**Product:** battery-powered reconnaissance quadcopter

**Who needs it**
- Suppliers of surveillance systems, who fit their own sensors and sell the result to police, border and army units.
- Small teams carry it by vehicle, fly it in the rain and turn it round in the field.

**Flight**
- Payload: 2.4 kg. Mass without payload, battery included: 5.6 kg.
- 40 minutes in the air without payload, at 600 W; 20 minutes with full payload.
- Supply at 21.6 V nominal, to suit customers' chargers.
- Live video by direct radio and by mobile network.
- Heading must not depend on a magnetic compass; payloads and vehicles disturb it.

**Handling**
- Packed, on its legs: within 700 x 700 x 500 mm.
- Packing, battery change and payload change without tools.
- Space for a payload 170 mm wide and 200 mm high, clear of legs and ground.
- A way to stop the motors that needs no working software.

**Payload connection (fixed)**
- Four M3 screws on a 30 mm square.
- Eight-pin M8 connector: 12 V at 2 A, and Ethernet.

**Loads and environment**
- Each rotor's mounting takes 40 N upward.
- Landing at 1.5 m/s with full payload.
- IP54; -20 to 45 °C.

**Business**
- 150 aircraft a year.
- Factory cost: 9,000 euros, with tooling spread over the first 300 aircraft.
- Processes and suppliers are open.

---

## What 2.4 kg asks of four rotors

I size the lift for a heavier aircraft than the target, since my estimate of its mass is 6.34 kg. With payload that is 8.74 kg, or 21.4 N a rotor.

Hover power falls as rotor diameter grows. A 517 mm rotor sweeps 0.21 m². At 21.4 N its ideal power is 138 W; at 72% rotor efficiency that is 192 W. Without payload the four need 475 W at their shafts, or about 600 W from the battery at 79% overall, electronics included.

Six 22 Ah lithium-ion cells in series give 21.6 V x 22 Ah = 475 Wh. Using 85% of it at 600 W gives 0.67 h. With payload the draw is about 970 W, which gives 25 minutes.

## Getting a 1,075 mm span into a 700 mm case

The motors stand on a 558 mm square, which leaves about 40 mm between neighbouring discs. Open, the rotors span about 1,075 mm.

| Question | Chosen | Alternative | Why it loses |
|---|---|---|---|
| Packing | Fixed arms, folding blades | Fixed blades | Discs side by side in 700 mm are 350 mm across; power rises by 517/350 to 886 W, and flight falls to 27 minutes |
| | | Folding arms | Each hinge would carry 10 N m and pass the cables; fixed arms already pack to 630 mm |
| Rear rotors | Under their arms | On top | Blades at height 365 would strike the satellite antennas, which fill 347 to 389 |
| Battery | On top, from the rear | Underneath | It takes the payload's place |
| Hull | Sintered nylon | Injection moulded | A large tool for 150 a year |
| Blades | Moulded glass-filled nylon | Pressed carbon | 1,200 hand-laid blades a year work against the cost aim |

## Antennas on the side without blades

Heading comes from two satellite antennas, 409 mm apart on the rear arms. They stand up, so the rear motors hang. The front arms are the reverse: motors on top, radio antennas below. The modem's two antennas sit at the hull's flanks on jacks that point 30° down. Hoods open only downward keep them from folding into a rotor.

## Rotor drive and blade pivots

The motors are bought 300 rpm/V outrunners with direct drive. At 3,200 rpm (335 rad/s), 192 W needs 0.57 N m; the motor is rated at 0.60. Its 30 A limit gives 0.95 N m and an estimated 35 N at 4,200 rpm, 1.6 times the loaded weight. Two 6 x 15 x 5 bearings and a shaft clip take thrust both ways, as the hanging motors need.

Each blade turns on an 8 mm stainless post, 22.5 mm from the shaft. At full speed it pulls with an estimated 560 N. Beside its bush that is 560/(12 x 4.3) = 11 MPa. A wave washer supplies the friction that holds a folded blade. The posts are bonded into the 7075 hubs, since a press fit would leave a lasting stress that can crack this alloy in the wet.

## Arms that pass their own plugs

The arms are stock carbon tube, 25 x 22 mm. From motor to root clamp the lever is 252 mm, so 40 N gives 10 N m and 16 MPa. Wiring sets the bore: the power plug is 16.7 mm across its corners and passes a 20 mm way. Each arm is therefore wired on the bench.

At the hull, 40 N x 299 mm = 12 N m acts on screw rows 24 mm apart, about 250 N a screw. A 4 mm aluminium backing plate spreads it over the nylon.

## Legs under a wide payload

The legs lean 25° outward to a 420 mm track. The payload has 193 mm between them at its mounting face, and 232 mm below it.

I take 600 N on each skid in the hard landing, an estimate. At a lever of 116 mm that is 70 N m at the hull. A 5 x 16 mm keel joins the two leg sockets: 70,000/213 mm³ = 330 MPa. That is beyond 6061, so the keel is 7075. The leg plug's 11.6 mm relief sees 60 N m, or 390 MPa, and is 7075 too.

## Keeping rain out and the barometer honest

Foam gaskets, squeezed by about a third, close the decks, nose and radio housing. A slit silicone bung is laid round each arm's finished leads and stays soft in the cold. Tubes and pods may get wet and drain, so their electronics are potted or varnished. The hull breathes through a water-repellent mesh, so the barometer follows outside pressure.

The flight controller's shelf weighs 105 g and rides on four gel dampers. Upright, 2.4 N/mm puts it at 24 Hz; across, 0.8 N/mm gives 14 Hz. The rotors turn at 45 to 70 Hz.

## Leads that cannot do harm

The power board feeds four arms and three separately fused rails. The boards' small sockets have two to seven pins, one count for each pin-out. All throttle signals pass a logic gate that needs no firmware. A normally closed safety button or the remote cut shuts it, and so does a broken button lead.

Video reaches the modem from the computer by a USB 2.0 lead. A stream takes about 4 Mbit/s; the modem's serial lead, at 921,600 baud with eight data bits in ten, would pass 0.74. USB signals at 480 Mbit/s, and an LTE category 4 modem sends up to 50.

## How 150 a year are made

| Pieces | Material | Process |
|---|---|---|
| Hull, top deck, battery case and base, antenna mounts | PA12 | Nylon powder printing; bosses, hoods and rails cost no tool |
| Bottom deck, faceplate, shelf, backing plates | 6061-T6 | Laser-cut flat; close holes drilled |
| Arm clamps, pods, heat sinks, radio housing, dock, shoe, leg sockets, tees | 6061-T6 | Milled; inside corners take a cutter |
| Hubs, hub plates, keel | 7075-T6 | Milled |
| Leg plugs; lock rings; pivot posts | 7075-T6; 6061-T6; stainless 303 | Turned |
| Blades | PA6-GF30 | Injection moulded; edges about 1 mm |
| Lamp lenses | PC | Injection moulded |
| Skid sleeves | Foam | Moulded |
| Gaskets and pads; bungs and port plugs | Foam; silicone | Laser-cut from sheet |
| Circuit boards | FR4 | Etched and soldered |

Tubes, motors, controllers, cells, radios, computer, camera, antennas and connectors are bought.

The lid's ten screw holes are 4.2 mm wide, under washers. Sintered parts scatter by about 0.3%, so at a screw 93 mm from the centre hull and deck can differ by 2 x 0.28 = 0.56 mm. A 3.4 mm hole would give an M3 screw 0.2 mm each way; these give 0.6 mm.

## Assembly and field service

1. Fit inserts. Screw keel and leg sockets to the bottom deck, the deck to the hull, and the payload dock under it.
2. Bolt on the wired arms, then fit radio, computer and power board.
3. Set the shelf on its dampers, plug in, and close nose and lid.
4. Add legs, antennas and propellers.

The battery slides in on rails until a spring plunger drops, then its anti-spark plug goes in. The payload's dovetail shoe is held by a thumb screw. A pod cover lifts on slack loops, so motor and lamp can be unplugged from the controller on it.

## Check against the brief

The model that follows doesn't have the radio stop called for below, which holds up its release; the mass awaits the buyer's answer.

| Target | Verdict |
|---|---|
| Payload 2.4 kg | To be tested; hover takes 95% of rated torque |
| Mass 5.6 kg | Missed: estimated 6.34 kg, 13% over. Question to the buyer: will 6.34 kg do, since both flight times are worked out at it? If not, 0.74 kg must come off, first from pods, arm clamps and decks, whose strength then has to be worked out again |
| 40 minutes at 600 W; 20 minutes loaded | To be tested; estimates 40 and 25 |
| 21.6 V | Met: 6 x 3.6 V |
| Live video by direct radio and mobile network | Met: the direct radio carries video, and so does the modem, by its USB lead from the computer; its serial lead to the flight controller is for telemetry |
| Heading without compass | To be tested |
| Packed size | Met: 630 x 630 x 446 mm, within 700 x 700 x 500 |
| No tools for packing, battery, payload | Met: folding blades, spring plunger, thumb screw |
| Payload space | Met: 193 mm between the legs for 170, 232 mm high for 200; a modem antenna folded fully inward would reach into it, so the crew's card, yet to be written, must have both set 21° outward from straight down, where their friction hinges hold them |
| Stop without software | Missed in part: button and gate need none, but the button is safe to reach only with still rotors; for turning ones the remote cut comes through the computer. A separate radio stop must be added, whose receiver shuts the gate without software. Its band, a place for its antenna away from the modem's, and a code that no stranger can copy have to be worked out; its range has to be tested, and so has its immunity to false signals, which would drop the aircraft. The speed controllers run firmware of their own, so each has yet to be shown to stop its motor when the gate shuts |
| Payload connection | Met: four M3 threads on a 30 mm square; in the eight-pin M8, two 1.5 A pins each way carry the 2 A, and four carry Ethernet |
| 40 N a rotor | To be tested; tube at 16 MPa, but the hull's nylon wall has yet to be worked out |
| Landing at 1.5 m/s | To be tested; leg plug at 390 MPa if the load stays at 600 N, which isn't shown (see the skid tees below) |
| IP54; -20 to 45 °C | To be tested |
| 150 a year | Met by the processes: only blades, lenses and skid sleeves need moulds |
| 9,000 euros | Not costed; served by stock tube, moulded blades and few tools. Parts, labour and a 300th of the tooling have to be added up before release |

These weak spots are still open:
- Nylon blades are softer than carbon ones. Their bending under thrust and their fatigue have to be worked out, on top of the pull.
- The skid tees are bare and 8.5 mm off the ground, so a hard landing can end on them. Its 9.8 J need about 16 mm of travel if the force climbs evenly to 600 N a skid; unless the legs' flex supplies the rest, the sleeves must be thicker.
- The bottom deck's eight screws into the hull have 0.2 mm of play each way. The sintered hull can be 0.28 mm out there, so the deck's holes must be widened from 3.4 to 3.6 mm.
- Leads with equal pin counts can still be swapped. No supply then meets a signal, but a link stays dead or the motors answer in the wrong order, so each lead must be marked for its socket, and that is checked before the propellers go on.

design.py (build123d, millimetres) builds the pieces and their assembly, and ends with product, the parts list, where each made piece names the folder of its shop programs. Its other words: bodies: what moves as one, the first standing still; joins: how the copies of a body hold; joints: a tree, each at 0 in the pose drawn; stops: copies that meet at the end of a range; cables: drawn only; order: each copy with the way it comes from, and how far; show: about six seconds of the product at work; carries: the load of its use; yearly: how many are made in a year; spec: the ratings, loads, sizes and flows of such a product; drives: what moves each axis; tools: tool points with their payload; balances: it walks, flies, swims or balances. Part 1 of 4:

FILE: design.py
"""A quadcopter with standing front motors, hanging rear motors and folding blades. The nose points to -y."""

import functools
import math

from build123d import *


# ---- Skeleton
MOTOR_SQUARE = 558
MOTOR_R = MOTOR_SQUARE / math.sqrt(2)
FRONT_Z, REAR_Z = 288, 316  # heights of the arm axes
ARM_ANGLES = (-45, -135, 135, 45)  # front left, front right, rear right, rear left
FRONT, REAR = (0, 1), (2, 3)

# ---- Holes for ISO metric screws and heat-set inserts
CLEAR = {2: 2.4, 3: 3.4, 4: 4.5}
PITCH = {2: 0.4, 3: 0.5, 4: 0.7, 8: 1, 14: 1.5}
SINK_D = {3: 6.72, 4: 8.96}  # ISO 10642
INSERT_L = {2: 4, 3: 5}
PIN_D, PIN_CLEAR = 3, 3.1  # ISO 8752
CLINCH_D, STUD_D = 4.2, 3  # holes for M3 self-clinching nuts and studs

# ---- Blind rivet 2.4 x 6
RIVET_HOLE = 2.5
BLIND_RIVET_D = 2.4  # body diameter
BLIND_RIVET_GRIP = 3.0  # the mount's saddle and the tube's wall
BLIND_RIVET_HEAD = 5  # head diameter
BLIND_RIVET_RIM = 0.35  # thickness of the head's rim, over the sheet
BLIND_RIVET_CROWN = 1  # height of the head over the sheet
BLIND_RIVET_SINK = 0.0  # depth of the 120 degree countersink, 0 for a dome head
BLIND_RIVET_BULB = 3.5  # diameter of the set blind end
BLIND_RIVET_MANDREL = 1.55  # mandrel diameter

# ---- Hull
HULL_FLAT, HULL_DIAG, HULL_CORNER = 97, 99, 8
HULL_Z0, HULL_Z1 = 268, 340
HULL_BEVEL = 2
HULL_WALL, HULL_MOUTH, HULL_LIP, BACKING_R, WEB_T = 4.5, 82, 4, 92, 3
HULL_ROOM = HULL_FLAT - HULL_WALL
PANEL_DEPTH, PANEL_TAPER, PANEL_CORNER = 2.5, 30, 3
LOW_TIER, HIGH_TIER, REAR_LOW_TIER = (272, 301), (305, 335), (272, 297)
RIB_HALF, DIAG_PANEL, FLANK_PANEL, SEAT_RIB = 1.5, 34, 38, 23.5
NOSE_Y, NOSE_W, NOSE_CORNER = -98, 91, 4
NOSE_PANEL, NOSE_DEPTH, NOSE_TAPER = (78, 272.5, 335), 3, 20
BOSS_R = 4
GASKET_IN, GASKET_W, GASKET_T, GROOVE_DEPTH = 83.1, 3, 3, 2  # foam, squeezed by a third
SEAT_R, CABLE_WAY = 96, 20  # the arm's seat, and the way behind it, which passes an XT60 plug
LID_SCREW_R, FLANK_SCREW_Y, DIAG_SCREW_V = 90.5, 22, 14.5
DECK_SCREW_R, TAIL_SCREW_X = 90, 25
FLANK_JACK_R, FLANK_JACK_Y, FLANK_JACK_Z = 98, 31, 282
FLANK_TILT = 30  # downward, so that a straight whip passes under the rear rotor
HOOD_D, HOOD_BORE, HOOD_L, HOOD_FOOT, HOOD_CHEEK, HOOD_WINDOW = 16.5, 12.5, 21, 10, 7, (7, 4)
USB_AT, USB_BODY, USB_FLANGE, USB_SCREWS = (-14.5, 283), (10, 5, 10), (22, 8, 1.5), 16  # USB-C panel socket
INLET_Z, INLET_SIZE, INLET_SCREW_X = 325, (22.5, 11), 16  # XT90 panel socket
BUTTON_AT, BUTTON_D = (24, 299), 12
PLATE_RECESS = (58, 9, 283)  # for the rating plate

# ---- Nose
FACE_W, FACE_Z0, FACE_Z1, FACE_T = 75, 274, 333.5, 2
FACE_SCREWS = [(-30, 330.5), (30, 330.5), (-34.5, 304), (34.5, 304), (8.5, 277.5), (34.5, 277.5)]
CAMERA_AT, CAMERA_SCREWS, CAMERA_D = (-22.5, 286.5), (19, 14.5), 15
LAMPS_Z, LAMP_D = (289, 280), 5
NOSE_WINDOW, NOSE_WINDOW_X = (38.2, 19.6), -15.7
NOSE_LAND, NOSE_GASKET_T, NOSE_LEDGE = 2.3, 2, 1.35  # foam, squeezed by a third

# ---- Top deck and battery
LID_T, LID_SKIN, LID_POCKET = 6, 3, 80
LID_HOLE = 4.2  # for M3 under a washer, with room for the scatter of two sintered parts
DECK_Z = HULL_Z1 + LID_T
TRAY_IN, TRAY_TOP, TRAY_END = 40.5, 370, 88
BROW_T, BROW_PANEL = 4.7, (78, 341, 366.5)
BROW_PAD, BROW_PAD_Z, BROW_GAP = (56, 14, 3), 359, 2  # foam, squeezed by a third
TRAY_FLARE = (2.5, 8)
GUSSETS, GUSSET_PITCH, GUSSET_TIP, GUSSET_H, GUSSET_T = 6, 23, 67, 8, 2.5
PACK_W, PACK_L, PACK_H, PACK_WALL = 80, 174, 96, 2
PACK_Y = NOSE_Y + BROW_T + BROW_GAP + PACK_L / 2
BASE_T, RAIL_W, RAIL_PLAY = 4, 2.4, 0.3
PACK_SCREWS, BASE_POCKETS = (70, 164), (30, 34, 2)
LOCK_X, LOCK_TAB, LOCK_W, LOCK_RAMP, LOCK_GAP = -24, 24, 19, (10, 4.5), 0.5
LOCK_BUSH, LOCK_NUT = (8, 4.3, 5), (13, 8, 4)  # the nut is ISO 4035 M8 x 1
CELL_T, CELL_L, CELL_H, CELL_Y, CELLS = 11, 146, 91, -3, 6
PAD_T = 4  # foam, squeezed by a quarter
SIDE_PAD_T = 6  # soft foam in a gap of 5, which lets the cells swell by a tenth
GUARD_SIZE, GUARD_Y, GUARD_PLAY = (68, 76), CELL_Y + CELL_L / 2 + 4, 0.3  # the protection board
LEAD_X, LEAD_Z, LEAD_GAP, LEAD_D = 14, 60, 14, 5.3
LEAD_WALL, LEAD_LAP, SEALANT = (29, 70), (2, 1.5), 0.1
LEAD_HOLE, LEAD_PANEL, LEAD_SEAT = 8, 1.5, 12.6  # for grommets 8 x 5 x 1.5

# ---- Index plunger M8 x 1, the battery's lock
INDEX_PLUNGER_D, INDEX_PLUNGER_THREAD = 8, 15
INDEX_PLUNGER_PIN, INDEX_PLUNGER_TRAVEL = 4, 4
INDEX_PLUNGER_AF, INDEX_PLUNGER_HEX = 10, 5
INDEX_PLUNGER_KNOB, INDEX_PLUNGER_KNOB_H = 18, 17
LOCK_H = INDEX_PLUNGER_THREAD + LOCK_GAP

# ---- Bottom deck and what it carries
FLOOR_T, FLOOR_INSET = 2.5, 1
FLOOR_Z = HULL_Z0 - FLOOR_T
CHIN_AT, CHIN_W, CHIN_L, CHIN_H, BOX_CORNER = (4, -69), 96, 50, 23, 3
CHIN_WALL, CHIN_FLOOR, CHIN_LEDGE, ROOM_BOSS, ROOM_CORNER = 3, 2.5, 1.5, 4.5, 4.2
CHIN_SCREWS = [(-43, -20.5), (26, -20.5), (-43, 20.5), (43, 20.5)]
PORTS_X, PORT_Z, PORT_SIZE, PORT_TIGHT = (-25, 11), -5.5, (14, 4), 0.6
PORT_SEAT, PORT_THROAT = 2, (11, 3)  # a plug stops on this step
DIMPLE_X, DIMPLE_D, DIMPLE_DEPTH = -13.5, 2.5, 1
SERVICE_AT, SOCKET_THREAD = (38, -13), 8  # M8 x 1 circular socket
RADIO_X, RADIO_SCREWS = -4, 68
DOCK_Y, DOCK_W, DOCK_L, DOCK_H = 11, 62, 60, 27
DOCK_SCREWS, DOCK_THREAD, DOCK_ROOM, DOCK_SOCKET_Z, DOCK_STOP_Y, DOCK_LOCK_Y = (52, 50), 7, 16, -11, -23.5, 16
DOVE_MOUTH, DOVE_H, DOVE_ANGLE, DOVE_PLAY = 46, 8, 60, 0.15
SHOE_W, SHOE_L, SHOE_H, SHOE_POCKET, SHOE_HOLES = 54, 52, 14, (38, 44, 9), 30
SHOE_TAPER, SHOE_CHAMFER = (2.5, 8), 1.5  # the lead-in at both ends
SHOE_LOCK_D, SHOE_LOCK_DEPTH, SHOE_SCREW_L = 4, 5, 10  # the thumb screw bears on the floor of this hole
KEEL_L, KEEL_T, KEEL_H, KEEL_FOOT = 161, 5, 16, (31, 23, 4)
GROMMETS = [((10, -72), 12), ((0, -9.5), 8)]
HULL_VENT, HULL_VENT_D, HULL_VENT_HOLE = (0, 74), 14, 8  # an open mesh, so that the barometer follows the outside air without lag
COMPUTER_AT, COMPUTER_SIZE, COMPUTER_SCREWS, FOOT_T = (3, -41), (56, 44, 20), (66, 34), 2.5
PILLARS, PILLAR_H = (88, 68), 18
DAMPER_D, DAMPER_H, DAMPER_THREAD = 8, 12, 4.5  # the 105 g shelf swings at 14 and 24 Hz on them, far under the rotors' 45 to 70
SHELF_W, SHELF_L, SHELF_T, SHELF_WINDOW = 124, 80, 2, 34
SHELF_Z = HULL_Z0 + PILLAR_H + DAMPER_H + SHELF_T
MODULE_X, MODULE_SCREWS = 46, 46
BOARD_T, BOARD_CORNER, BOARD_HOLE = 1.6, 2, 3.2
POWER_W, POWER_L, POWER_Y, SPACER_H = 76, 72, 40, 6
POWER_SCREWS = [(x, y) for y in (-12, 32) for x in (-34, 34)]
POWER_Z = HULL_Z0 + SPACER_H
FRONT_OUTLET, REAR_OUTLET, INLET_PADS = (19, -25), (24, 24), (5.5, 25)  # on the power board
POLE, FRONT_PINS = 3.6, 19.6  # XT60: half its pitch, and where the lying ones are soldered
# The boards' JST GH sockets: each pin-out has a pin count of its own, so that no lead fits where it would do harm
GH_PINS, GH_PITCH = {"Button": 2, "Signal": 3, "Rail": 4, "Auxiliary": 5, "Serial": 6, "Feed": 7}, 1.25
RAIL_SOCKETS = [(-11, -31.5), (0, -31.5), (11, -31.5), (-13, 14)]  # computer, payload, radio, flight board
RAIL_KINDS = ["Rail", "Auxiliary", "Rail", "Feed"]
FLIGHT_W, FLIGHT_SCREWS = 56, 48
FLIGHT_Z = SHELF_Z + SPACER_H
# Front row: arm, computer, nose lamps, arm. Rear row: arm, 5 V feed, safety button, arm. Flanks: modem, receiver
FLIGHT_SOCKETS = [(x, -23, 0) for x in (-15, -4.5, 6, 15)] + [(x, 23, 0) for x in (-15, -4, 6.5, 15)] + [(x, 0, 90) for x in (-23, 23)]
FLIGHT_KINDS = ["Signal", "Serial", "Signal", "Signal"] + ["Signal", "Feed", "Button", "Signal"] + ["Serial", "Serial"]

# ---- Arms
TUBE_D, TUBE_L = 25, 245
TUBE_WALL = 1.5
CLAMP_D, CLAMP_BORE, CLAMP_GAP, LEAD_IN = 29, 25.04, 0.3, 0.4
LUG_R, LUG_H, LUG_Y = 3.75, 5.5, 19
ROOT_L, ROOT_LUGS, ROOT_PIN, ROOT_BLEND = 47, (19, 38), 28.5, 2.6
ROOT_RIBS, ROOT_RIB_W = 9.5, 4.5
FLANGE_T, FLANGE_W, FLANGE_H, FLANGE_SCREWS = 4, 40, 31, (32, 24)
BACKING_T = 4
COAX_HOLE = 7
ARM_WIRE, SIGNAL, COAX = 3.2, 2.5, 1.8
POWER_LANE, SIGNAL_LANE, COAX_LANE = -4, -1.8, -6  # where these wires lie in a tube
BUNG_SEAT, BUNG_D, BUNG_T, BUNG_GRIP, BUNG_SLIT = 26, 26.6, 5, 0.9, 0.15  # squeezed by a fifth at its rim
COAX_GROOVE = 2.2

# ---- Pods: x along the arm from the motor axis, z toward the motor
POD_D, POD_HALF, POD_BLEND = 72, 13, 12
POD_ROOM, POD_FLOOR, POD_BOSS, POD_FILLET = 66, 2.5, 3.5, 3.2
NECK_L, NECK_LUGS, NECK_PIN = 91.5, (-85.5, -73.5), -72
RAMP_X, RAMP_ANGLE = -45, 25
SEAT_END, SEAT_ROUND = -52, 6
RIM_SCREW_R = 31.5
RIM_THREAD = 8.5
SINK_X, SINK_L, FINS, FIN_T, FIN_GAP, FIN_H = -3, 38, 8, 1.5, 2, 3.5
SINK_W = FINS * FIN_T + (FINS - 1) * FIN_GAP
SINK_SCREWS = (25, 44.5)
SINK_T, SINK_PLAY = 3.5, 0.15
VENT_X, VENT_D, VENT_DEPTH = 23.5, 8, 0.5
WINDOW_W, WINDOW_H = 37, 18
LENS_X, LENS_WALL, LENS_PLAY, LENS_DRAFT, LAMP_BOARD = 27, 1.8, 0.1, 1, (30, 17, 1.2)
LED_PITCH, LENS_RIM, LENS_FACET = 9, 1, (4.5, 0.4)
MOTOR_PCD, MOTOR_PILOT, PILOT_DEPTH = 25, 18, 1.2
LEADS_X, LEADS_SLOT = -19, (18, 7)  # passes the motor's plug
ESC_SIZE, PHASE_AT, PHASE_PITCH, LAMP_SOCKET_X = (36, 28, 7), (-9, 8), 3.2, -5

# ---- Motors and propellers
MOTOR_D, MOTOR_H = 56, 28
HUB_SCREWS, HUB_PILOT = 12, 4
PIVOT_R = 22.5
PIVOT_D, POST_PLAY, POST_HEAD, POST_THREAD, POST_CHAMFER = 8, 0.04, 11, 8, 0.4
HUB_R, HUB_END_R, HUB_WAIST, HUB_FILLET = 13, 9.5, 15, 4
HUB_FOOT_D, HUB_FOOT, HUB_FORK, HUB_GAP, HUB_PLATE_T = 22, 1, 5.5, 6, 2.5
HUB_H = HUB_FORK + HUB_GAP
HUB_BEVEL, HUB_OVAL, HUB_SIDE_HOLE = 0.8, (20, 9, 0.5), (3, 3)
PIVOT_HEAD, HEAD_SEAT = 10, (10.4, 0.5)  # a pivot screw's head and its spot face
POST_TOP = HUB_H + HUB_PLATE_T - HEAD_SEAT[1]
BLADE_ROOT_R, BLADE_ROOT_T, BLADE_PLAY = 11, 4.3, 0.3
BUSH_D, BUSH_L, BUSH_TIGHT = 10, 4, 0.05
WASHER_T, SHIM_T, SHIM_D, SHIM_BORE = 0.5, 1, 17, 8.2
WAVE_WASHER_OD = 14  # outer diameter
WAVE_WASHER_ID = 8.2  # inner diameter
WAVE_WASHER_T = 0.15  # sheet thickness
WAVE_WASHER_HIGH = 0.6  # working height, as drawn
SHIM_Z = HUB_FORK + WASHER_T + BLADE_ROOT_T
# The wave washer lies in a recess of the hub plate, whose rim stops the shim before the washer is flat
WAVE_SEAT = (WAVE_WASHER_OD + 1, SHIM_Z + SHIM_T + WAVE_WASHER_HIGH - HUB_H)
BLADE_Z = HUB_FORK + WASHER_T + BLADE_ROOT_T / 2
FOLD_PAST = 2  # degrees past square, where a blade meets the hub
SPLAY = 4  # degrees by which each folded blade stands off its arm
# From the pivot; leading edge y, z; trailing edge y, z; thickness; camber; thickness at the leading and trailing edge
BLADE_ROWS = [
    (12, BLADE_ROOT_R, 0, -BLADE_ROOT_R, 0, BLADE_ROOT_T, 0, BLADE_ROOT_T, BLADE_ROOT_T),
    (29, 11, 0.8, -21, -3, 4.2, 0.5, 2, 1.8),
    (48, 11, 2.4, -28.5, -8, 3.8, 1.4, 1.2, 1),
    (70, 11, 3.6, -31, -10, 3.4, 1.9, 1, 0.9),
    (94, 11, 3.4, -28, -8.6, 3.1, 1.8, 1, 0.9),
    (118, 11, 2.7, -23.5, -6.5, 2.8, 1.6, 1, 0.9),
    (142, 11, 2.2, -19, -4.8, 2.6, 1.4, 1, 0.9),
    (166, 11, 1.9, -16.3, -3.7, 2.4, 1.3, 1, 0.9),
    (190, 11, 1.7, -15.3, -3.1, 2.2, 1.2, 1, 0.9),
    (214, 11, 1.5, -15.3, -2.7, 2, 1.1, 1, 0.9),
]
WINGLET_TIP = (236, -14, 5, -20, 4.2, 1.3, 0.1, 1, 0.9)
CONING = 2
CHORD_STEPS = (0, 0.05, 0.15, 0.3, 0.5, 0.75, 1)

# ---- Antennas; the jacks are SMA, 1/4-36
SMA_D, SMA_PITCH, SMA_AF, SMA_PANEL = 6.35, 0.706, 8, 2
MAST_R, MAST_W, MAST_D, MAST_H, MAST_RING, MAST_FLARE = 289.5, 25, 26, 31, 31, 22
MAST_SCREW_Z, EAR_W, SLIT = -19, 12, 2
HELIX_D, HELIX_H, HELIX_SPOT = 25.5, 42, (8, 0.5)
CONE_R, CONE_LEAN, CONE_L, CONE_DS = 287, 14, 30, (22, 12)
CONE_RING, CONE_SADDLE, CONE_RIVET_X, CONE_RIVET_ANGLE = (6, 15.7), -11, -6, 60
KNUCKLE_D, KNUCKLE_Z, TONGUE = 10.5, 12, (7, 3.6)
WHIP_D, WHIP_CAP, RADIO_WHIP, MODEM_WHIP, MODEM_DROOP = 8.5, (9.3, 4), 100, 120, 69
MODEM_BEND = MODEM_DROOP - FLANK_TILT

# ---- Landing gear: z along the strut from the skid's axis
SKID_X, SKID_D, SKID_BORE, SKID_L = 210, 14, 11, 475
SLEEVE_D, SLEEVE_L, SLEEVE_GROOVES = 35, 105, 6
SLEEVE_BORE = SKID_D - 1  # stretched onto the skid
LEG_LEAN = 25
LEG_L = (FLOOR_Z - SLEEVE_D / 2) / math.cos(math.radians(LEG_LEAN))
LEG_TOP_X = SKID_X - LEG_L * math.sin(math.radians(LEG_LEAN))
STRUT_D, STRUT_L = 20, 216
STRUT_BORE, SPIGOT_L, SPIGOT_CHAMFER, GLUE_GAP, STRUT_PIN = 17, 28, 0.8, 0.05, 14
TEE_D, TEE_L, TEE_SHOULDER, TEE_WEB = 18, 60, 16, (4, 28)
TEE_BORE, TEE_BORE_DEPTH = 12, 32
LEG_THREAD, PLUG_COLLAR, PLUG_THREADED, PLUG_TOP, PLUG_RELIEF = 14, 2, 15, 30, (11.6, 3)
PLUG_BORE, PLUG_BORE_DEPTH, PEG_D, PEG_PLAY, PEG_CHAMFER = 10, 22, 12, 0.04, 0.8
RING_D, RING_H, RING_CHAMFER = 24, 12, 1
SOCKET_W, SOCKET_DROP, SOCKET_HEEL, SOCKET_KNEE, KNEE_R = 22, 26, (-44, -10.5), -24, 8
SOCKET_DEPTH, SOCKET_SCREW_DEPTH, CROSS_DEPTH = 15.5, 7, 7
PLUG_CROSS = LEG_L - SOCKET_DROP + CROSS_DEPTH - TEE_SHOULDER - STRUT_L
SOCKET_SCREWS = [(x, y) for x in (-38, -20) for y in (-7, 7)]

UP = (Align.CENTER, Align.CENTER, Align.MIN)
DOWN = (Align.CENTER, Align.CENTER, Align.MAX)


# ---------------------------------------------------------------- helpers
def sin(degrees):
    return math.sin(math.radians(degrees))


def cos(degrees):
    return math.cos(math.radians(degrees))


def tan(degrees):
    return math.tan(math.radians(degrees))


def corners(size, x=0, y=0):
    """The four corners of a rectangle about (x, y)."""
    return [(x + a * size[0] / 2, y + b * size[1] / 2) for b in (-1, 1) for a in (-1, 1)]


def turned(angle, u, v=0):
    return (u * cos(angle) - v * sin(angle), u * sin(angle) + v * cos(angle))


def wall(angle, distance):
    """An upright plane that faces outward at that bearing; its y is the height."""
    return Plane((*turned(angle, distance), 0), x_dir=(*turned(angle, 0, 1), 0), z_dir=(*turned(angle, 1), 0))


def on_wall(angle, distance, x, z):
    return wall(angle, distance).location * Pos(x, z)


def from_below(x, y, z):
    return Pos(x, y, z) * Rot(180, 0, 0)


def drill(places, d, depth):
    with Locations(*places):
        Cylinder(d / 2, depth, align=DOWN, mode=Mode.SUBTRACT)


def tap(places, d, depth):
    """A blind tapped hole, drilled three pitches deeper."""
    drill(places, d, depth)
    drill(places, d - PITCH[d], depth + 3 * PITCH[d])


def countersink(places, depth, d=3):
    drill(places, CLEAR[d], depth)
    with Locations(*places):
        Cone(d / 2, SINK_D[d] / 2, (SINK_D[d] - d) / 2, align=DOWN, mode=Mode.SUBTRACT)


def insert_holes(places, d, spare=1.5):
    drill(places, d + 1, INSERT_L[d] + spare)


def octagon(flat, diagonal, corner):
    with BuildSketch() as outline:
        Rectangle(2 * flat, 2 * flat)
        Rectangle(2 * diagonal, 2 * diagonal, rotation=45, mode=Mode.INTERSECT)
        fillet(outline.vertices(), corner)
    return outline.sketch


def gasket_outline(more=0):
    with BuildSketch() as ring:
        add(octagon(*[GASKET_IN + GASKET_W + more] * 2, HULL_CORNER + GASKET_W + more))
        add(octagon(*[GASKET_IN - more] * 2, HULL_CORNER - more), mode=Mode.SUBTRACT)
    return ring.sketch


def panel(plane, x0, x1, z0, z1, depth=PANEL_DEPTH, taper=PANEL_TAPER):
    """What is taken out of a wall for a recess between ribs, with sloping sides."""
    with BuildPart() as recess:
        with BuildSketch(plane):
            with Locations(((x0 + x1) / 2, (z0 + z1) / 2)):
                RectangleRounded(abs(x1 - x0), z1 - z0, PANEL_CORNER)
        extrude(amount=-depth, taper=taper)
    return recess.part


def chamber(width, length, screws, more=0):
    """A milled room that leaves a boss round each screw at its front and rear wall."""
    half, waist, corner = width / 2 - CHIN_WALL, max(y for x, y in screws) - ROOM_BOSS, ROOM_CORNER + more
    with BuildSketch() as room:
        RectangleRounded(2 * (half + more), 2 * (waist + more), corner)
        for side in (-1, 1):
            stations = sorted(x for x, y in screws if side * y > 0)
            for x0, x1 in zip([-half, *(x + ROOM_BOSS for x in stations)], [*(x - ROOM_BOSS for x in stations), half]):
                if x1 - x0 > 2 * ROOM_CORNER:
                    with Locations(((x0 + x1) / 2, side * (length / 2 - CHIN_WALL) / 2)):
                        RectangleRounded(x1 - x0 + 2 * more, length / 2 - CHIN_WALL + 2 * more, corner)
    return room.sketch


def jack_pocket(end, depth):
    """An SMA jack's hexagon lies keyed behind a thin panel."""
    drill([end], SMA_D + 0.25, SMA_PANEL)
    with BuildSketch(Plane(end * Pos(0, 0, -SMA_PANEL))) as pocket:
        RegularPolygon(SMA_AF / 2 + 0.1, 6, major_radius=False)
    extrude(pocket.sketch, amount=-depth, mode=Mode.SUBTRACT)


def nose_window(more=0):
    with BuildSketch() as window:
        with Locations((NOSE_WINDOW_X, CAMERA_AT[1])):
            RectangleRounded(NOSE_WINDOW[0] + 2 * more, NOSE_WINDOW[1] + 2 * more, 0.8 + more)
    return window.sketch


ARM_Z = [FRONT_Z if k in FRONT else REAR_Z for k in range(4)]
LID_SCREWS = ([(s * LID_SCREW_R, y) for s in (-1, 1) for y in (-FLANK_SCREW_Y, FLANK_SCREW_Y)]
              + [turned(ARM_ANGLES[k], LID_SCREW_R) for k in FRONT]
              + [turned(ARM_ANGLES[k], LID_SCREW_R, v) for k in REAR for v in (-DIAG_SCREW_V, DIAG_SCREW_V)])
DECK_SCREWS = ([(s * DECK_SCREW_R, y) for s in (-1, 1) for y in (-FLANK_SCREW_Y, FLANK_SCREW_Y)]
               + [(s * TAIL_SCREW_X, DECK_SCREW_R) for s in (-1, 1)] + [turned(ARM_ANGLES[k], DECK_SCREW_R) for k in REAR])
CHIN_HOLES = [(CHIN_AT[0] + x, CHIN_AT[1] + y) for x, y in CHIN_SCREWS]  # the front pair ends in the hull, the rear pair in blind nuts
SOCKET_HOLES = [(s * (LEG_TOP_X + x), s * y) for s in (1, -1) for x, y in SOCKET_SCREWS]
RIM_SCREWS = [turned(a, RIM_SCREW_R) for a in (45, 135, 225, 315)]
MOTOR_SCREWS = [turned(a, MOTOR_PCD / 2) for a in (45, 135, 225, 315)]
NOSE_SEAT = -NOSE_Y - NOSE_DEPTH
PANEL_R = HULL_FLAT - PANEL_DEPTH
LOCK_Y = PACK_Y + PACK_L / 2 + LOCK_TAB
FLANK_JACKS = [on_wall(a, FLANK_JACK_R, s * FLANK_JACK_Y, FLANK_JACK_Z) * Rot(FLANK_TILT, 0, 0) for a, s in ((0, 1), (180, -1))]
USB = on_wall(ARM_ANGLES[2], HULL_DIAG - PANEL_DEPTH, *USB_AT)
USB_HOLES = [USB * Pos(s * USB_SCREWS / 2, 0) for s in (-1, 1)]
INLET_HOLES = [on_wall(90, PANEL_R, s * INLET_SCREW_X, INLET_Z) for s in (-1, 1)]
FACE_HOLES = [on_wall(-90, NOSE_SEAT, x, z) for x, z in FACE_SCREWS]
CONE_AXIS = Rot(0, 180 - CONE_LEAN, 0)  # z runs down the cone, leaning outward
RIVET_SEAT = TUBE_D / 2 - TUBE_WALL + BLIND_RIVET_GRIP
CONE_RIVETS = [Pos(CONE_RIVET_X, 0, 0) * Rot(180 + s * CONE_RIVET_ANGLE, 0, 0) for s in (-1, 1)]
MAST_PINCH = Pos(0, -EAR_W / 2, MAST_SCREW_Z) * Rot(90, 0, 0)
FAR_EAR = Pos(0, 0, -EAR_W) * Rot(180, 0, 0)


# ---------------------------------------------------------------- body
def antenna_hood(front):
    # Open only downward, it lets a modem whip fold away from the rotors and no other way; a window on the side front shows the nut
    with BuildPart() as hood:
        with BuildSketch():
            Circle(HOOD_D / 2)
            Rectangle(HOOD_D, HOOD_CHEEK, align=(Align.CENTER, Align.MAX))
            SlotCenterPoint((0, -HOOD_D), (0, 0), HOOD_BORE, mode=Mode.SUBTRACT)
        extrude(amount=HOOD_L)
        fillet(hood.edges().filter_by(Axis.X).group_by(Axis.Y)[0].group_by(Axis.Z)[-1], 3)
        with Locations((front * HOOD_D / 2, HOOD_WINDOW[1])):
            Box(HOOD_D, HOOD_D, HOOD_WINDOW[0], align=(Align.CENTER, Align.MAX, Align.MIN), mode=Mode.SUBTRACT)
        Cylinder(HOOD_D / 2, HOOD_FOOT, align=DOWN)
    return hood.part


def make_hull():
    height = HULL_Z1 - HULL_Z0
    with BuildPart() as hull:
        extrude(Pos(0, 0, HULL_Z0) * octagon(HULL_FLAT, HULL_DIAG, HULL_CORNER), amount=height)
        chamfer(hull.edges().group_by(Axis.Z)[-1], HULL_BEVEL)
        with BuildSketch(Plane.XY.offset(HULL_Z0)):
            with Locations((0, NOSE_Y + 2 * NOSE_CORNER)):
                RectangleRounded(NOSE_W, 4 * NOSE_CORNER, NOSE_CORNER)
        extrude(amount=height)
        with BuildSketch(Plane.XY.offset(HULL_Z0 + HULL_LIP)):
            add(octagon(HULL_ROOM, HULL_DIAG - HULL_WALL, HULL_CORNER - HULL_WALL))
            with PolarLocations(BACKING_R, 4, 45), GridLocations(0, 2 * SEAT_RIB - WEB_T, 1, 2):
                Rectangle(2 * (BACKING_R - HULL_MOUTH), WEB_T, mode=Mode.SUBTRACT)  # webs that lead each arm's moment into both rims
        extrude(amount=height - 2 * HULL_LIP, mode=Mode.SUBTRACT)
        with Locations(*[on_wall(angle, BACKING_R, 0, z) for angle, z in zip(ARM_ANGLES, ARM_Z)]):
            Box(2 * SEAT_RIB, FLANGE_H + 2 * WEB_T, HULL_WALL, align=UP)  # a pad behind each arm
        extrude(Pos(0, 0, HULL_Z0) * octagon(HULL_MOUTH, HULL_MOUTH, HULL_CORNER), amount=height, mode=Mode.SUBTRACT)

        # Bosses for the inserts
        with Locations(*[(x, y, HULL_Z1 - HULL_BEVEL) for x, y in LID_SCREWS]):
            Cylinder(BOSS_R - 0.3, 6, align=DOWN)
        with Locations(*[(x, y, HULL_Z0) for x, y in DECK_SCREWS + CHIN_HOLES[:2]]):
            Cylinder(BOSS_R, 9, align=UP)
        with Locations(*FACE_HOLES, *USB_HOLES):
            Cylinder(BOSS_R - 1, 7, align=DOWN)
        with Locations(*INLET_HOLES):
            Cylinder(BOSS_R, 8, align=DOWN)
        extrude(wall(-90, NOSE_SEAT) * nose_window(NOSE_LAND + 2), amount=-NOSE_LEDGE - 2)

        # Ribbed panels on every wall, and the recess for the faceplate
        fields = [panel(wall(90, HULL_FLAT), -FLANK_PANEL, FLANK_PANEL, LOW_TIER[0], HIGH_TIER[1]),
                  panel(wall(-90, -NOSE_Y), -NOSE_PANEL[0] / 2, NOSE_PANEL[0] / 2, *NOSE_PANEL[1:], NOSE_DEPTH, NOSE_TAPER)]
        for s in (-1, 1):
            fields += [panel(wall(angle, HULL_FLAT), s * RIB_HALF, s * FLANK_PANEL, *tier) for angle in (0, 180) for tier in (LOW_TIER, HIGH_TIER)]
            for k, angle in enumerate(ARM_ANGLES):
                fields += [panel(wall(angle, HULL_DIAG), s * RIB_HALF, s * DIAG_PANEL, *(HIGH_TIER if k in FRONT else REAR_LOW_TIER)),
                           panel(wall(angle, HULL_DIAG), s * SEAT_RIB, s * DIAG_PANEL, *(LOW_TIER if k in FRONT else HIGH_TIER))]
        add(fields, mode=Mode.SUBTRACT)

        # A seat for each arm and its bung, and a hood for each flank antenna
        seats = [on_wall(angle, HULL_DIAG, 0, z) for angle, z in zip(ARM_ANGLES, ARM_Z)]
        with Locations(*seats):
            Box(FLANGE_W + 0.6, FLANGE_H + 0.6, HULL_DIAG - SEAT_R, align=DOWN, mode=Mode.SUBTRACT)
        drill(seats, BUNG_SEAT, 8)
        drill([seat * Pos(x, y) for seat in seats for x, y in corners(FLANGE_SCREWS)], CLEAR[3], 8)
        for jack, front in zip(FLANK_JACKS, (-1, 1)):
            add(jack * antenna_hood(front))
            jack_pocket(jack, HOOD_FOOT + SMA_PANEL)

        # Nose: a window for camera and lamps, with a ledge for its gasket
        extrude(wall(-90, NOSE_SEAT) * nose_window(), amount=-12, mode=Mode.SUBTRACT)
        extrude(wall(-90, NOSE_SEAT) * nose_window(NOSE_LAND + 0.1), amount=-NOSE_LEDGE, mode=Mode.SUBTRACT)
        insert_holes(FACE_HOLES, 2)

        # Tail: battery inlet, rating plate, safety button, and beside them the service socket
        with Locations(on_wall(90, PANEL_R, 0, INLET_Z)):
            Box(INLET_SIZE[0] + 0.6, INLET_SIZE[1] + 0.6, 3, align=DOWN, mode=Mode.SUBTRACT)
        with Locations(on_wall(90, PANEL_R, 0, PLATE_RECESS[2])):
            Box(*PLATE_RECESS[:2], 0.6, align=DOWN, mode=Mode.SUBTRACT)
        drill([on_wall(90, PANEL_R, *BUTTON_AT)], BUTTON_D + 0.3, 3)
        insert_holes(INLET_HOLES, 3)
        with Locations(USB):
            Box(USB_BODY[0] + 0.4, USB_BODY[1] + 0.4, USB_BODY[2], align=DOWN, mode=Mode.SUBTRACT)
        insert_holes(USB_HOLES, 2)

        for z in (HULL_Z0, HULL_Z1 - GROOVE_DEPTH):
            extrude(Pos(0, 0, z) * gasket_outline(0.1), amount=GROOVE_DEPTH, mode=Mode.SUBTRACT)
        insert_holes([(x, y, HULL_Z1) for x, y in LID_SCREWS], 3)
        insert_holes([from_below(x, y, HULL_Z0) for x, y in DECK_SCREWS + CHIN_HOLES[:2]], 3, 2.5)
    return hull.part


def make_top_deck():
    groove, roof, flare = PACK_W / 2 + RAIL_W + RAIL_PLAY, BASE_T + RAIL_PLAY, TRAY_END - TRAY_FLARE[1]
    with BuildPart() as deck:
        extrude(Pos(0, 0, HULL_Z1) * octagon(HULL_FLAT - HULL_BEVEL, HULL_DIAG - HULL_BEVEL, HULL_CORNER - HULL_BEVEL), amount=LID_T)
        chamfer(deck.edges().group_by(Axis.Z)[-1], 0.6)

        # Battery tray: a brow over the nose and two grooved walls, open to the rear
        with BuildSketch(Plane.XY.offset(HULL_Z1)):
            with Locations((0, (NOSE_Y + TRAY_END) / 2)):
                RectangleRounded(NOSE_W, TRAY_END - NOSE_Y, NOSE_CORNER)
        extrude(amount=TRAY_TOP - HULL_Z1)
        fillet(deck.edges().group_by(Axis.Z)[-1], 1)
        with Locations((0, NOSE_Y + BROW_T, DECK_Z)):
            for half, height in ((TRAY_IN, TRAY_TOP - DECK_Z), (groove, roof)):
                Box(2 * half, 2 * HULL_FLAT, height, align=(Align.CENTER, Align.MIN, Align.MIN), mode=Mode.SUBTRACT)
        add(panel(wall(-90, -NOSE_Y), -BROW_PANEL[0] / 2, BROW_PANEL[0] / 2, *BROW_PANEL[1:], taper=NOSE_TAPER), mode=Mode.SUBTRACT)
        for k in range(GUSSETS):
            with BuildSketch(Plane.XZ.offset((k - (GUSSETS - 1) / 2) * GUSSET_PITCH)):
                Polygon((NOSE_W / 2, DECK_Z), (GUSSET_TIP, DECK_Z), (GUSSET_TIP, DECK_Z + 0.5), (NOSE_W / 2, DECK_Z + GUSSET_H), align=None)
                mirror(about=Plane.YZ)
            extrude(amount=GUSSET_T / 2, both=True)

        # Walls and grooves flare, to lead the battery in
        with BuildSketch(Plane.XY.offset(DECK_Z)):
            Polygon((-TRAY_IN, flare), (TRAY_IN, flare), (TRAY_IN + TRAY_FLARE[0], TRAY_END), (-TRAY_IN - TRAY_FLARE[0], TRAY_END), align=None)
        extrude(amount=TRAY_TOP - DECK_Z, mode=Mode.SUBTRACT)
        with BuildSketch(Plane.YZ.shift_origin((0, 0, DECK_Z + roof))):
            Polygon((flare, 0), (TRAY_END, 0), (TRAY_END, TRAY_FLARE[0]), align=None)
        extrude(amount=groove, both=True, mode=Mode.SUBTRACT)

        # A tongue, up whose ramp the battery's locking pin rides to its bush
        with BuildSketch(Plane.YZ.offset(LOCK_X)):
            crest = LOCK_Y + LOCK_BUSH[0] / 2 + 2
            Polygon((TRAY_END, HULL_Z1), (crest + LOCK_RAMP[0], HULL_Z1), (crest + LOCK_RAMP[0], DECK_Z - LOCK_RAMP[1]), (crest, DECK_Z), (TRAY_END, DECK_Z), align=None)
        extrude(amount=LOCK_W / 2, both=True)
        drill([(LOCK_X, LOCK_Y, DECK_Z)], LOCK_BUSH[0] + 2 * SEALANT, LOCK_BUSH[2])
        drill([(LOCK_X, LOCK_Y, DECK_Z)], LOCK_BUSH[1] + 1, LID_T)

        # Ribbed pocket underneath
        with BuildSketch(Plane.XY.offset(HULL_Z1)):
            add(octagon(LID_POCKET, LID_POCKET, HULL_CORNER))
            with GridLocations(TRAY_IN + NOSE_W / 2, 0, 2, 1):
                Rectangle(5, 2 * LID_POCKET, mode=Mode.SUBTRACT)
            with GridLocations(0, 2 * GUSSET_PITCH, 1, 3):
                Rectangle(2 * LID_POCKET, 3, mode=Mode.SUBTRACT)
        extrude(amount=LID_T - LID_SKIN, mode=Mode.SUBTRACT)
        drill([(x, y, DECK_Z) for x, y in LID_SCREWS], LID_HOLE, LID_T)
    return deck.part


POWER_POSTS = [(x, POWER_Y + y) for x, y in POWER_SCREWS]
FLOOR_CLEAR = DECK_SCREWS + CHIN_HOLES[:2] + corners(DOCK_SCREWS, 0, DOCK_Y)
FLOOR_STUDS = corners(PILLARS) + corners(COMPUTER_SCREWS, *COMPUTER_AT)
FLOOR_DRILLED = [(FLOOR_STUDS + POWER_POSTS, STUD_D), (CHIN_HOLES[2:], CLINCH_D)]


def make_bottom_deck():
    # Aluminium, so that it spreads the computer's heat; clinched studs and blind nuts keep it tight
    with BuildPart() as deck:
        with BuildSketch():
            add(octagon(HULL_FLAT - FLOOR_INSET, HULL_DIAG - FLOOR_INSET, HULL_CORNER))
            with Locations(CHIN_AT):
                RectangleRounded(CHIN_W, CHIN_L, BOX_CORNER)
        extrude(amount=FLOOR_T)
        for points, d in [(FLOOR_CLEAR, CLEAR[3]), (SOCKET_HOLES, CLEAR[4]), ([HULL_VENT], HULL_VENT_HOLE), *FLOOR_DRILLED, *[([at], d) for at, d in GROMMETS]]:
            drill([(x, y, FLOOR_T) for x, y in points], d, FLOOR_T)
    return deck.part


def keel_plan():
    with BuildSketch() as plan:
        Rectangle(KEEL_L, KEEL_T)
        with GridLocations(KEEL_L - KEEL_FOOT[0], 0, 2, 1):
            RectangleRounded(*KEEL_FOOT[:2], BOX_CORNER)
        fillet([v for v in plan.vertices() if abs(v.Y) < KEEL_T and abs(v.X) < KEEL_L / 2 - 1], ROOM_CORNER)
    return plan.sketch


def make_keel():
    # Bolted through the bottom deck to both leg sockets, it carries their moment, 70 N m in a landing at 1.5 m/s
    with BuildPart() as keel:
        extrude(keel_plan(), amount=KEEL_FOOT[2])
        Box(KEEL_L, KEEL_T, KEEL_H, align=UP)
        drill([(x, y, KEEL_FOOT[2]) for x, y in SOCKET_HOLES], CLEAR[4], KEEL_FOOT[2])
    return keel.part


def make_deck_gasket():
    with BuildPart() as gasket:
        extrude(gasket_outline(), amount=GASKET_T)
    return gasket.part


def make_nose_gasket():
    with BuildPart() as gasket:
        extrude(nose_window(NOSE_LAND), amount=NOSE_GASKET_T)
        extrude(nose_window(), amount=NOSE_GASKET_T, mode=Mode.SUBTRACT)
    return gasket.part


def make_faceplate():
    """Drawn flat; y is the height above the floor."""
    with BuildPart() as plate:
        with BuildSketch():
            with Locations((0, (FACE_Z0 + FACE_Z1) / 2)):
                RectangleRounded(FACE_W, FACE_Z1 - FACE_Z0, 2)
        extrude(amount=FACE_T)
        for points, d in ((FACE_SCREWS + corners(CAMERA_SCREWS, *CAMERA_AT), CLEAR[2]), ([CAMERA_AT], CAMERA_D + 0.3), ([(0, z) for z in LAMPS_Z], LAMP_D + 0.1)):
            drill([(x, y, FACE_T) for x, y in points], d, FACE_T)
    return plate.part


SHELF_NUTS = corners((FLIGHT_SCREWS, FLIGHT_SCREWS)) + corners((2 * MODULE_X, MODULE_SCREWS))


def make_shelf():
    with BuildPart() as shelf:
        with BuildSketch():
            RectangleRounded(SHELF_W, SHELF_L, 12)
            RectangleRounded(SHELF_WINDOW, SHELF_WINDOW, 5, mode=Mode.SUBTRACT)
        extrude(amount=SHELF_T)
        drill([(x, y, SHELF_T) for x, y in corners(PILLARS)], CLEAR[3], SHELF_T)
        drill([(x, y, SHELF_T) for x, y in SHELF_NUTS], CLINCH_D, SHELF_T)
    return shelf.part


def chin_room(more=0):
    return chamber(CHIN_W, CHIN_L, CHIN_SCREWS, more)


RADIO_HOLES = [(RADIO_X + s * RADIO_SCREWS / 2, 0) for s in (-1, 1)]


def make_radio_housing():
    """The box under the chin; z = 0 lies against the bottom deck."""
    front = wall(-90, CHIN_L / 2)
    with BuildPart() as housing:
        with BuildSketch():
            RectangleRounded(CHIN_W, CHIN_L, BOX_CORNER)
        extrude(amount=-CHIN_H)
        extrude(chin_room(), amount=CHIN_FLOOR - CHIN_H, mode=Mode.SUBTRACT)
        extrude(chin_room(CHIN_LEDGE), amount=-GROOVE_DEPTH, mode=Mode.SUBTRACT)  # for the gasket
        countersink([from_below(x, y, -CHIN_H) for x, y in CHIN_SCREWS], CHIN_H)
        drill([from_below(x, y, -CHIN_H) for x, y in RADIO_HOLES], STUD_D, CHIN_FLOOR)
        with BuildSketch(front):
            with Locations(*[(x, PORT_Z) for x in PORTS_X]):
                SlotOverall(*PORT_THROAT)
            with Locations(SERVICE_AT):
                Circle(SOCKET_THREAD / 2)
        extrude(amount=-CHIN_WALL - 1, mode=Mode.SUBTRACT)
        with BuildSketch(front):
            with Locations(*[(x, PORT_Z) for x in PORTS_X]):
                SlotOverall(*PORT_SIZE)
        extrude(amount=-PORT_SEAT, mode=Mode.SUBTRACT)
        drill([front.location * Pos(DIMPLE_X, PORT_Z)], DIMPLE_D, DIMPLE_DEPTH)
    return housing.part


def make_radio_gasket():
    with BuildPart() as gasket:
        extrude(chin_room(CHIN_LEDGE - 0.1), amount=GASKET_T)
        extrude(chin_room(-2), amount=GASKET_T, mode=Mode.SUBTRACT)
    return gasket.part


def make_port_plug():
    with BuildPart() as plug:
        with BuildSketch():
            SlotOverall(PORT_SIZE[0] + PORT_TIGHT, PORT_SIZE[1] + PORT_TIGHT)
        extrude(amount=CHIN_WALL)
    return plug.part


DOCK_LOCK, DOCK_SOCKET = on_wall(0, DOCK_W / 2, DOCK_LOCK_Y, DOVE_H / 2 - DOCK_H), on_wall(90, DOCK_L / 2, 0, DOCK_SOCKET_Z)
SHOE_Y = DOCK_STOP_Y + 3 / 2 + SHOE_L / 2
SHOE_LOCKS = [on_wall(angle, SHOE_W / 2, DOCK_LOCK_Y - SHOE_Y, DOVE_H / 2) for angle in (0, 180)]


def dovetail():
    """The section of the payload slide, with its mouth on y = 0."""
    mouth, root = DOVE_MOUTH / 2, DOVE_MOUTH / 2 + DOVE_H / tan(DOVE_ANGLE)
    return [(-mouth, 0), (mouth, 0), (root, DOVE_H), (-root, DOVE_H)]


def dock_room():
    return chamber(DOCK_W, DOCK_L, corners(DOCK_SCREWS))


def make_payload_dock():
    """z = 0 lies against the bottom deck."""
    with BuildPart() as dock:
        with BuildSketch():
            RectangleRounded(DOCK_W, DOCK_L, BOX_CORNER)
        extrude(amount=-DOCK_H)
        extrude(dock_room(), amount=-DOCK_ROOM, mode=Mode.SUBTRACT)
        with BuildSketch(Plane.XZ):
            Polygon(*[(x, z - DOCK_H) for x, z in dovetail()], align=None)
        extrude(amount=DOCK_L / 2, both=True, mode=Mode.SUBTRACT)
        tap(corners(DOCK_SCREWS), 3, DOCK_THREAD)
        drill([DOCK_LOCK], 3, 8)  # M3, for the thumb screw
        drill([DOCK_SOCKET], SOCKET_THREAD, CHIN_WALL)
        drill([(0, DOCK_STOP_Y, -DOCK_ROOM)], 3, DOCK_H - DOCK_ROOM)  # M3, for the screw that stops the shoe
    return dock.part


def shoe_flank(side):
    """A flank of the shoe at the dock's mouth, clockwise; its tapers run on past both ends."""
    half, straight, (inward, along) = DOVE_MOUTH / 2 - DOVE_PLAY, SHOE_L / 2 - SHOE_TAPER[1], SHOE_TAPER
    return [(side * x, side * y) for x, y in ((half - 2 * inward, straight + 2 * along), (half, straight), (half, -straight), (half - 2 * inward, -straight - 2 * along))]


def shoe_plan():
    with BuildSketch() as plan:
        Polygon(*reversed(shoe_flank(1) + shoe_flank(-1)), align=None)
    return plan.sketch


def make_payload_shoe():
    # The dovetail plate to which a payload is screwed; it locks either way round; z = 0 lies level with the dock's underside
    top = DOVE_H - DOVE_PLAY
    with BuildPart() as shoe:
        with BuildSketch(Plane.XY.offset(top)):
            add(shoe_plan())
            offset(amount=top / tan(DOVE_ANGLE), kind=Kind.INTERSECTION)
        extrude(amount=-top, taper=90 - DOVE_ANGLE)
        extrude(shoe_plan(), amount=top - SHOE_H)
        with BuildSketch(Plane.YZ) as side:
            with Locations((0, top)):
                Rectangle(SHOE_L, SHOE_H, align=(Align.CENTER, Align.MAX))
            chamfer(side.vertices().group_by(Axis.Y)[-1], SHOE_CHAMFER)
        extrude(amount=SHOE_W / 2, both=True, mode=Mode.INTERSECT)  # leaves a land on each edge
        with BuildSketch(Plane.XY.offset(top)):
            RectangleRounded(*SHOE_POCKET[:2], ROOM_CORNER)
        extrude(amount=-SHOE_POCKET[2], mode=Mode.SUBTRACT)
        drill([(x, y, top) for x, y in corners((SHOE_HOLES, SHOE_HOLES))], 3, SHOE_H)
        drill(SHOE_LOCKS, SHOE_LOCK_D, SHOE_LOCK_DEPTH)
    return shoe.part


PACK_LEADS = [on_wall(90, PACK_L / 2, -LEAD_X + s * LEAD_GAP / 2, LEAD_Z) for s in (-1, 1)]
PACK_VENT = on_wall(90, PACK_L / 2, LEAD_X, LEAD_Z)


def lead_wall(more=0):
    """The part of the battery's rear wall that stands on the base and carries the leads."""
    with BuildSketch(wall(90, PACK_L / 2)) as tongue:
        with Locations((-LEAD_X, 0)):
            Rectangle(LEAD_WALL[0] + 2 * more, LEAD_WALL[1] + more, align=(Align.CENTER, Align.MIN))
        fillet(tongue.vertices().group_by(Axis.Y)[-1], 4 + more)
    return tongue.sketch

def make_battery_case():
    """Open underneath; z = 0 lies on its base."""
    with BuildPart() as case:
        Box(PACK_W, PACK_L, PACK_H, align=UP)
        fillet([e for e in case.edges() if e.center().Z > 0], 1.2)
        Box(PACK_W - 2 * PACK_WALL, PACK_L - 2 * PACK_WALL, PACK_H - PACK_WALL, align=UP, mode=Mode.SUBTRACT)
        with Locations(*corners(PACK_SCREWS)):
            Box(2 * BOSS_R, 2 * BOSS_R, 9, align=UP)
        with Locations((0, GUARD_Y + BOARD_T / 2)), GridLocations(PACK_W - 2 * PACK_WALL - 5, BOARD_T + 2 * GUARD_PLAY + 2, 2, 2):
            Box(7, 2, PACK_H - 1, align=UP)  # guides for the protection board
        insert_holes([from_below(x, y, 0) for x, y in corners(PACK_SCREWS)], 3)
        extrude(lead_wall(2 * SEALANT), amount=-PACK_WALL, mode=Mode.SUBTRACT)
        drill([PACK_VENT], CLEAR[3], PACK_WALL)
    return case.part


def make_battery_base():
    # Its edges are the rails that run in the tray; the pack is wired on it before the case comes down
    lock, inside = (LOCK_X, PACK_L / 2 + LOCK_TAB), PACK_WALL + SEALANT
    with BuildPart() as base:
        with BuildSketch() as plan:
            Rectangle(PACK_W + 2 * RAIL_W, PACK_L)
            chamfer(plan.vertices(), 2)
            with Locations(lock):
                Rectangle(LOCK_W, LOCK_TAB, align=(Align.CENTER, Align.MAX))
        extrude(amount=BASE_T)
        with BuildSketch():
            with GridLocations(BASE_POCKETS[0] + 4, BASE_POCKETS[1] + 4, 2, 4):
                RectangleRounded(*BASE_POCKETS[:2], BOX_CORNER)
        extrude(amount=BASE_POCKETS[2], mode=Mode.SUBTRACT)
        countersink([from_below(x, y, 0) for x, y in corners(PACK_SCREWS)], BASE_T)

        # The wall for the leads, with a lap on which the case is sealed
        extrude(Pos(0, 0, BASE_T) * lead_wall(), amount=-inside)
        extrude(Pos(0, -inside, BASE_T) * lead_wall(LEAD_LAP[0]), amount=-LEAD_LAP[1])
        leads = [Pos(0, 0, BASE_T) * place for place in PACK_LEADS]
        drill(leads, LEAD_SEAT, PACK_WALL - LEAD_PANEL)
        drill(leads, LEAD_HOLE, PACK_WALL)
        drill([place * Pos(0, 0, -PACK_WALL) for place in leads], LEAD_SEAT, PACK_WALL)

        # A boss for the index plunger, whose nut lies keyed underneath
        with Locations(lock):
            Cylinder(LOCK_W / 2, LOCK_H, align=UP)
        with BuildSketch():
            with Locations(lock):
                RegularPolygon(LOCK_NUT[0] / 2 + 0.15, 6, major_radius=False)
        extrude(amount=LOCK_NUT[2] + LOCK_GAP, mode=Mode.SUBTRACT)
        drill([(*lock, LOCK_H)], INDEX_PLUNGER_D + 0.2, LOCK_H)
    return base.part


def make_cell_pad():
    with BuildPart() as pad:
        with BuildSketch():
            RectangleRounded(CELLS * CELL_T - 2, CELL_L - 26, 5)
        extrude(amount=PAD_T)
    return pad.part


def make_side_pad():
    with BuildPart() as pad:  # steadies the cells, and gives as they swell
        with BuildSketch():
            RectangleRounded(CELL_L - 26, CELL_H - 16, 5)
        extrude(amount=SIDE_PAD_T)
    return pad.part


def make_brow_pad():
    with BuildPart() as pad:  # presses the battery back against its lock and grips its nose
        with BuildSketch():
            RectangleRounded(*BROW_PAD[:2], BOX_CORNER)
        extrude(amount=BROW_PAD[2])
    return pad.part


def board(size, holes):
    with BuildPart() as pcb:
        with BuildSketch():
            RectangleRounded(*size[:2], BOARD_CORNER)
            if holes:
                with Locations(*holes):
                    Circle(BOARD_HOLE / 2, mode=Mode.SUBTRACT)
        extrude(amount=size[2])
    return pcb.part


def make_power_board():
    with BuildPart() as pcb:
        add(board((POWER_W, POWER_L, BOARD_T), POWER_SCREWS))
        for points, d in (([(s * INLET_PADS[0], INLET_PADS[1]) for s in (-1, 1)], 4.4), (corners((2 * REAR_OUTLET[0], 2 * POLE), 0, REAR_OUTLET[1]), 4.5),
                          (corners((2 * FRONT_PINS, 2 * POLE), 0, FRONT_OUTLET[1]), 2.7)):
            drill([(x, y, BOARD_T) for x, y in points], d, BOARD_T)  # for the heavy pins
    return pcb.part


def make_flight_board():
    return board((FLIGHT_W, FLIGHT_W, BOARD_T), corners((FLIGHT_SCREWS, FLIGHT_SCREWS)))


def make_lamp_board():
    return board(LAMP_BOARD, [])


# ---------------------------------------------------------------- arms
def lug_plan(stations):
    with BuildSketch() as lugs:
        with Locations(*[(x, 0) for x in stations]):
            SlotCenterToCenter(2 * LUG_Y, 2 * LUG_R, rotation=90)
    return lugs.sketch


def lug_holes(stations):
    return [(x, s * LUG_Y) for x in stations for s in (-1, 1)]


def root_half(cap):
    """Half of the clamp at an arm's root; x = 0 lies on the hull's seat."""
    barrel, bore = CLAMP_D / 2, CLAMP_BORE / 2
    with BuildPart() as half:
        with BuildSketch() as profile:
            Polygon((0, 0), (ROOT_L, 0), (ROOT_L, barrel), (FLANGE_T, barrel), (FLANGE_T, FLANGE_W), (0, FLANGE_W), align=None)
            fillet([v for v in profile.vertices() if (v.X, v.Y) == (FLANGE_T, barrel)], ROOT_BLEND)
        revolve(axis=Axis.X, revolution_arc=180)
        with GridLocations(0, ROOT_RIBS, 1, 2):
            Box(ROOT_L, ROOT_RIB_W, FLANGE_H / 2, align=(Align.MIN, Align.CENTER, Align.MIN))
        extrude(lug_plan(ROOT_LUGS), amount=LUG_H)
        with Locations((0, 0, CLAMP_GAP)):
            Box(ROOT_L, FLANGE_W, FLANGE_H / 2 - CLAMP_GAP, align=(Align.MIN, Align.CENTER, Align.MIN), mode=Mode.INTERSECT)
        extrude(Pos(0, 0, CLAMP_GAP) * lug_plan(ROOT_LUGS), amount=LUG_H - CLAMP_GAP)
        with BuildSketch():
            Polygon((0, 0), (ROOT_L, 0), (ROOT_L, bore + LEAD_IN), (ROOT_L - LEAD_IN, bore), (0, bore), align=None)
        revolve(axis=Axis.X, revolution_arc=180, mode=Mode.SUBTRACT)
        drill([on_wall(0, FLANGE_T, s * FLANGE_SCREWS[0] / 2, FLANGE_SCREWS[1] / 2) for s in (-1, 1)], CLEAR[3], FLANGE_T)
        drill([(x, y, LUG_H) for x, y in lug_holes(ROOT_LUGS)], CLEAR[3] if cap else 3, LUG_H)
        if cap:
            drill([(ROOT_PIN, 0, barrel + 1)], PIN_D, 5)
    return half.part


def make_root_cap():
    return root_half(cap=True)


def make_root_saddle():
    return root_half(cap=False)


def make_backing_plate():
    with BuildPart() as plate:
        with BuildSketch():
            RectangleRounded(FLANGE_W, FLANGE_H, 2)
            Circle(CABLE_WAY / 2, mode=Mode.SUBTRACT)
        extrude(amount=BACKING_T)
        drill([(x, y, BACKING_T) for x, y in corners(FLANGE_SCREWS)], 3, BACKING_T)
    return plate.part


BUNG_HOLES = [((x, y), round(BUNG_GRIP * d, 1)) for x, y, d in ((-POLE, POWER_LANE, ARM_WIRE), (POLE, POWER_LANE, ARM_WIRE), (0, SIGNAL_LANE, SIGNAL), (0, COAX_LANE, COAX))]
BUNG_SLITS = [((-POLE, POWER_LANE), (-BUNG_D / 2, POWER_LANE)), ((POLE, POWER_LANE), (BUNG_D / 2, POWER_LANE)), ((0, SIGNAL_LANE), (0, -BUNG_D / 2 - 1))]


def bung_blank():
    with BuildPart() as blank:
        Cylinder(BUNG_D / 2, BUNG_T, align=UP)
        for at, d in BUNG_HOLES:
            drill([(*at, BUNG_T)], d, BUNG_T)
    return blank.part


def make_arm_bung():
    # Slit, it is laid round an arm's finished leads; its seat closes the slits, and the tube presses it on the backing plate
    with BuildPart() as bung:
        add(bung_blank())
        with BuildSketch():
            for start, end in BUNG_SLITS:
                SlotArc(Edge.make_line(start, end), BUNG_SLIT)
        extrude(amount=BUNG_T, mode=Mode.SUBTRACT)
    return bung.part


def tube_holes(front):
    """Place, diameter: each place lies on the tube's axis and looks out through its hole."""
    side = Rot(0 if front else 180, 0, 0)
    holes = [(Pos(ROOT_PIN, 0, 0), PIN_CLEAR), (Pos(MOTOR_R + NECK_PIN - SEAT_R, 0, 0) * side, PIN_CLEAR)]
    if front:
        holes += [(Pos(CONE_R - SEAT_R, 0, 0) * place, RIVET_HOLE) for place in CONE_RIVETS]
    return holes + [(Pos((CONE_R + 2 if front else MAST_R) - SEAT_R, 0, 0) * side * Rot(180, 0, 0), COAX_HOLE)]


def arm_tube(front):
    with BuildPart() as tube:
        with BuildSketch(Plane.YZ):
            Circle(TUBE_D / 2)
            Circle(TUBE_D / 2 - TUBE_WALL, mode=Mode.SUBTRACT)
        extrude(amount=TUBE_L)
        for place, d in tube_holes(front):
            drill([place * Pos(0, 0, TUBE_D / 2)], d, TUBE_D / 4)
    return tube.part


def make_front_tube():
    return arm_tube(front=True)


def make_rear_tube():
    return arm_tube(front=False)


def pod_room():
    with BuildSketch() as room:
        Circle(POD_ROOM / 2)
        with Locations(*RIM_SCREWS):
            Circle(POD_BOSS, mode=Mode.SUBTRACT)
        fillet([v for v in room.vertices() if abs(v.Y) > 1], POD_FILLET)
    return room.sketch


@functools.cache
def pod_blank():
    """What shell and cover share: a drum that flows into the tube clamp, split at z = 0."""
    bore, way = CLAMP_BORE / 2, CABLE_WAY / 2
    with BuildPart() as pod:
        Cylinder(POD_D / 2, POD_D)
        with BuildSketch(Plane((0, 0, 0), x_dir=(0, 0, -1), z_dir=(-1, 0, 0))):
            Circle(CLAMP_D / 2)
        extrude(amount=NECK_L)
        fillet([e for e in pod.edges() if e.geom_type == GeomType.BSPLINE], POD_BLEND)
        with BuildSketch(Plane.XZ):
            crest = (RAMP_X - 3 / tan(RAMP_ANGLE), POD_HALF + 3)
            Polygon((POD_D, 0), (POD_D, POD_HALF), (RAMP_X, POD_HALF), crest, (-NECK_L, crest[1]), (-NECK_L, 0), align=None)
        extrude(amount=POD_D, both=True, mode=Mode.INTERSECT)
        extrude(lug_plan(NECK_LUGS), amount=LUG_H)
        with Locations((SEAT_END, 0, 0)):
            Box(NECK_L, POD_D, CLAMP_GAP, align=(Align.MAX, Align.CENTER, Align.MIN), mode=Mode.SUBTRACT)  # lets the lugs squeeze the tube
        extrude(pod_room(), amount=POD_HALF - POD_FLOOR, mode=Mode.SUBTRACT)
        with BuildSketch() as seat:
            Polygon((SEAT_END + SEAT_ROUND, 0), (SEAT_END + SEAT_ROUND, bore), (LEAD_IN - NECK_L, bore), (-NECK_L, bore + LEAD_IN), (-NECK_L, 0), align=None)
            fillet(seat.vertices().group_by(Axis.X)[-1].sort_by(Axis.Y)[-1], SEAT_ROUND)
            Rectangle(NECK_L, way, align=(Align.MAX, Align.MIN))
        revolve(axis=Axis.X, revolution_arc=180, mode=Mode.SUBTRACT)
        with BuildSketch(Plane.YZ):
            SlotOverall(WINDOW_W, WINDOW_H)
        extrude(amount=POD_D, mode=Mode.SUBTRACT)
    return pod.part


def leads_slot():
    with BuildSketch() as slot:
        with Locations((LEADS_X, 0)):
            SlotOverall(*LEADS_SLOT, rotation=90)
    return slot.sketch
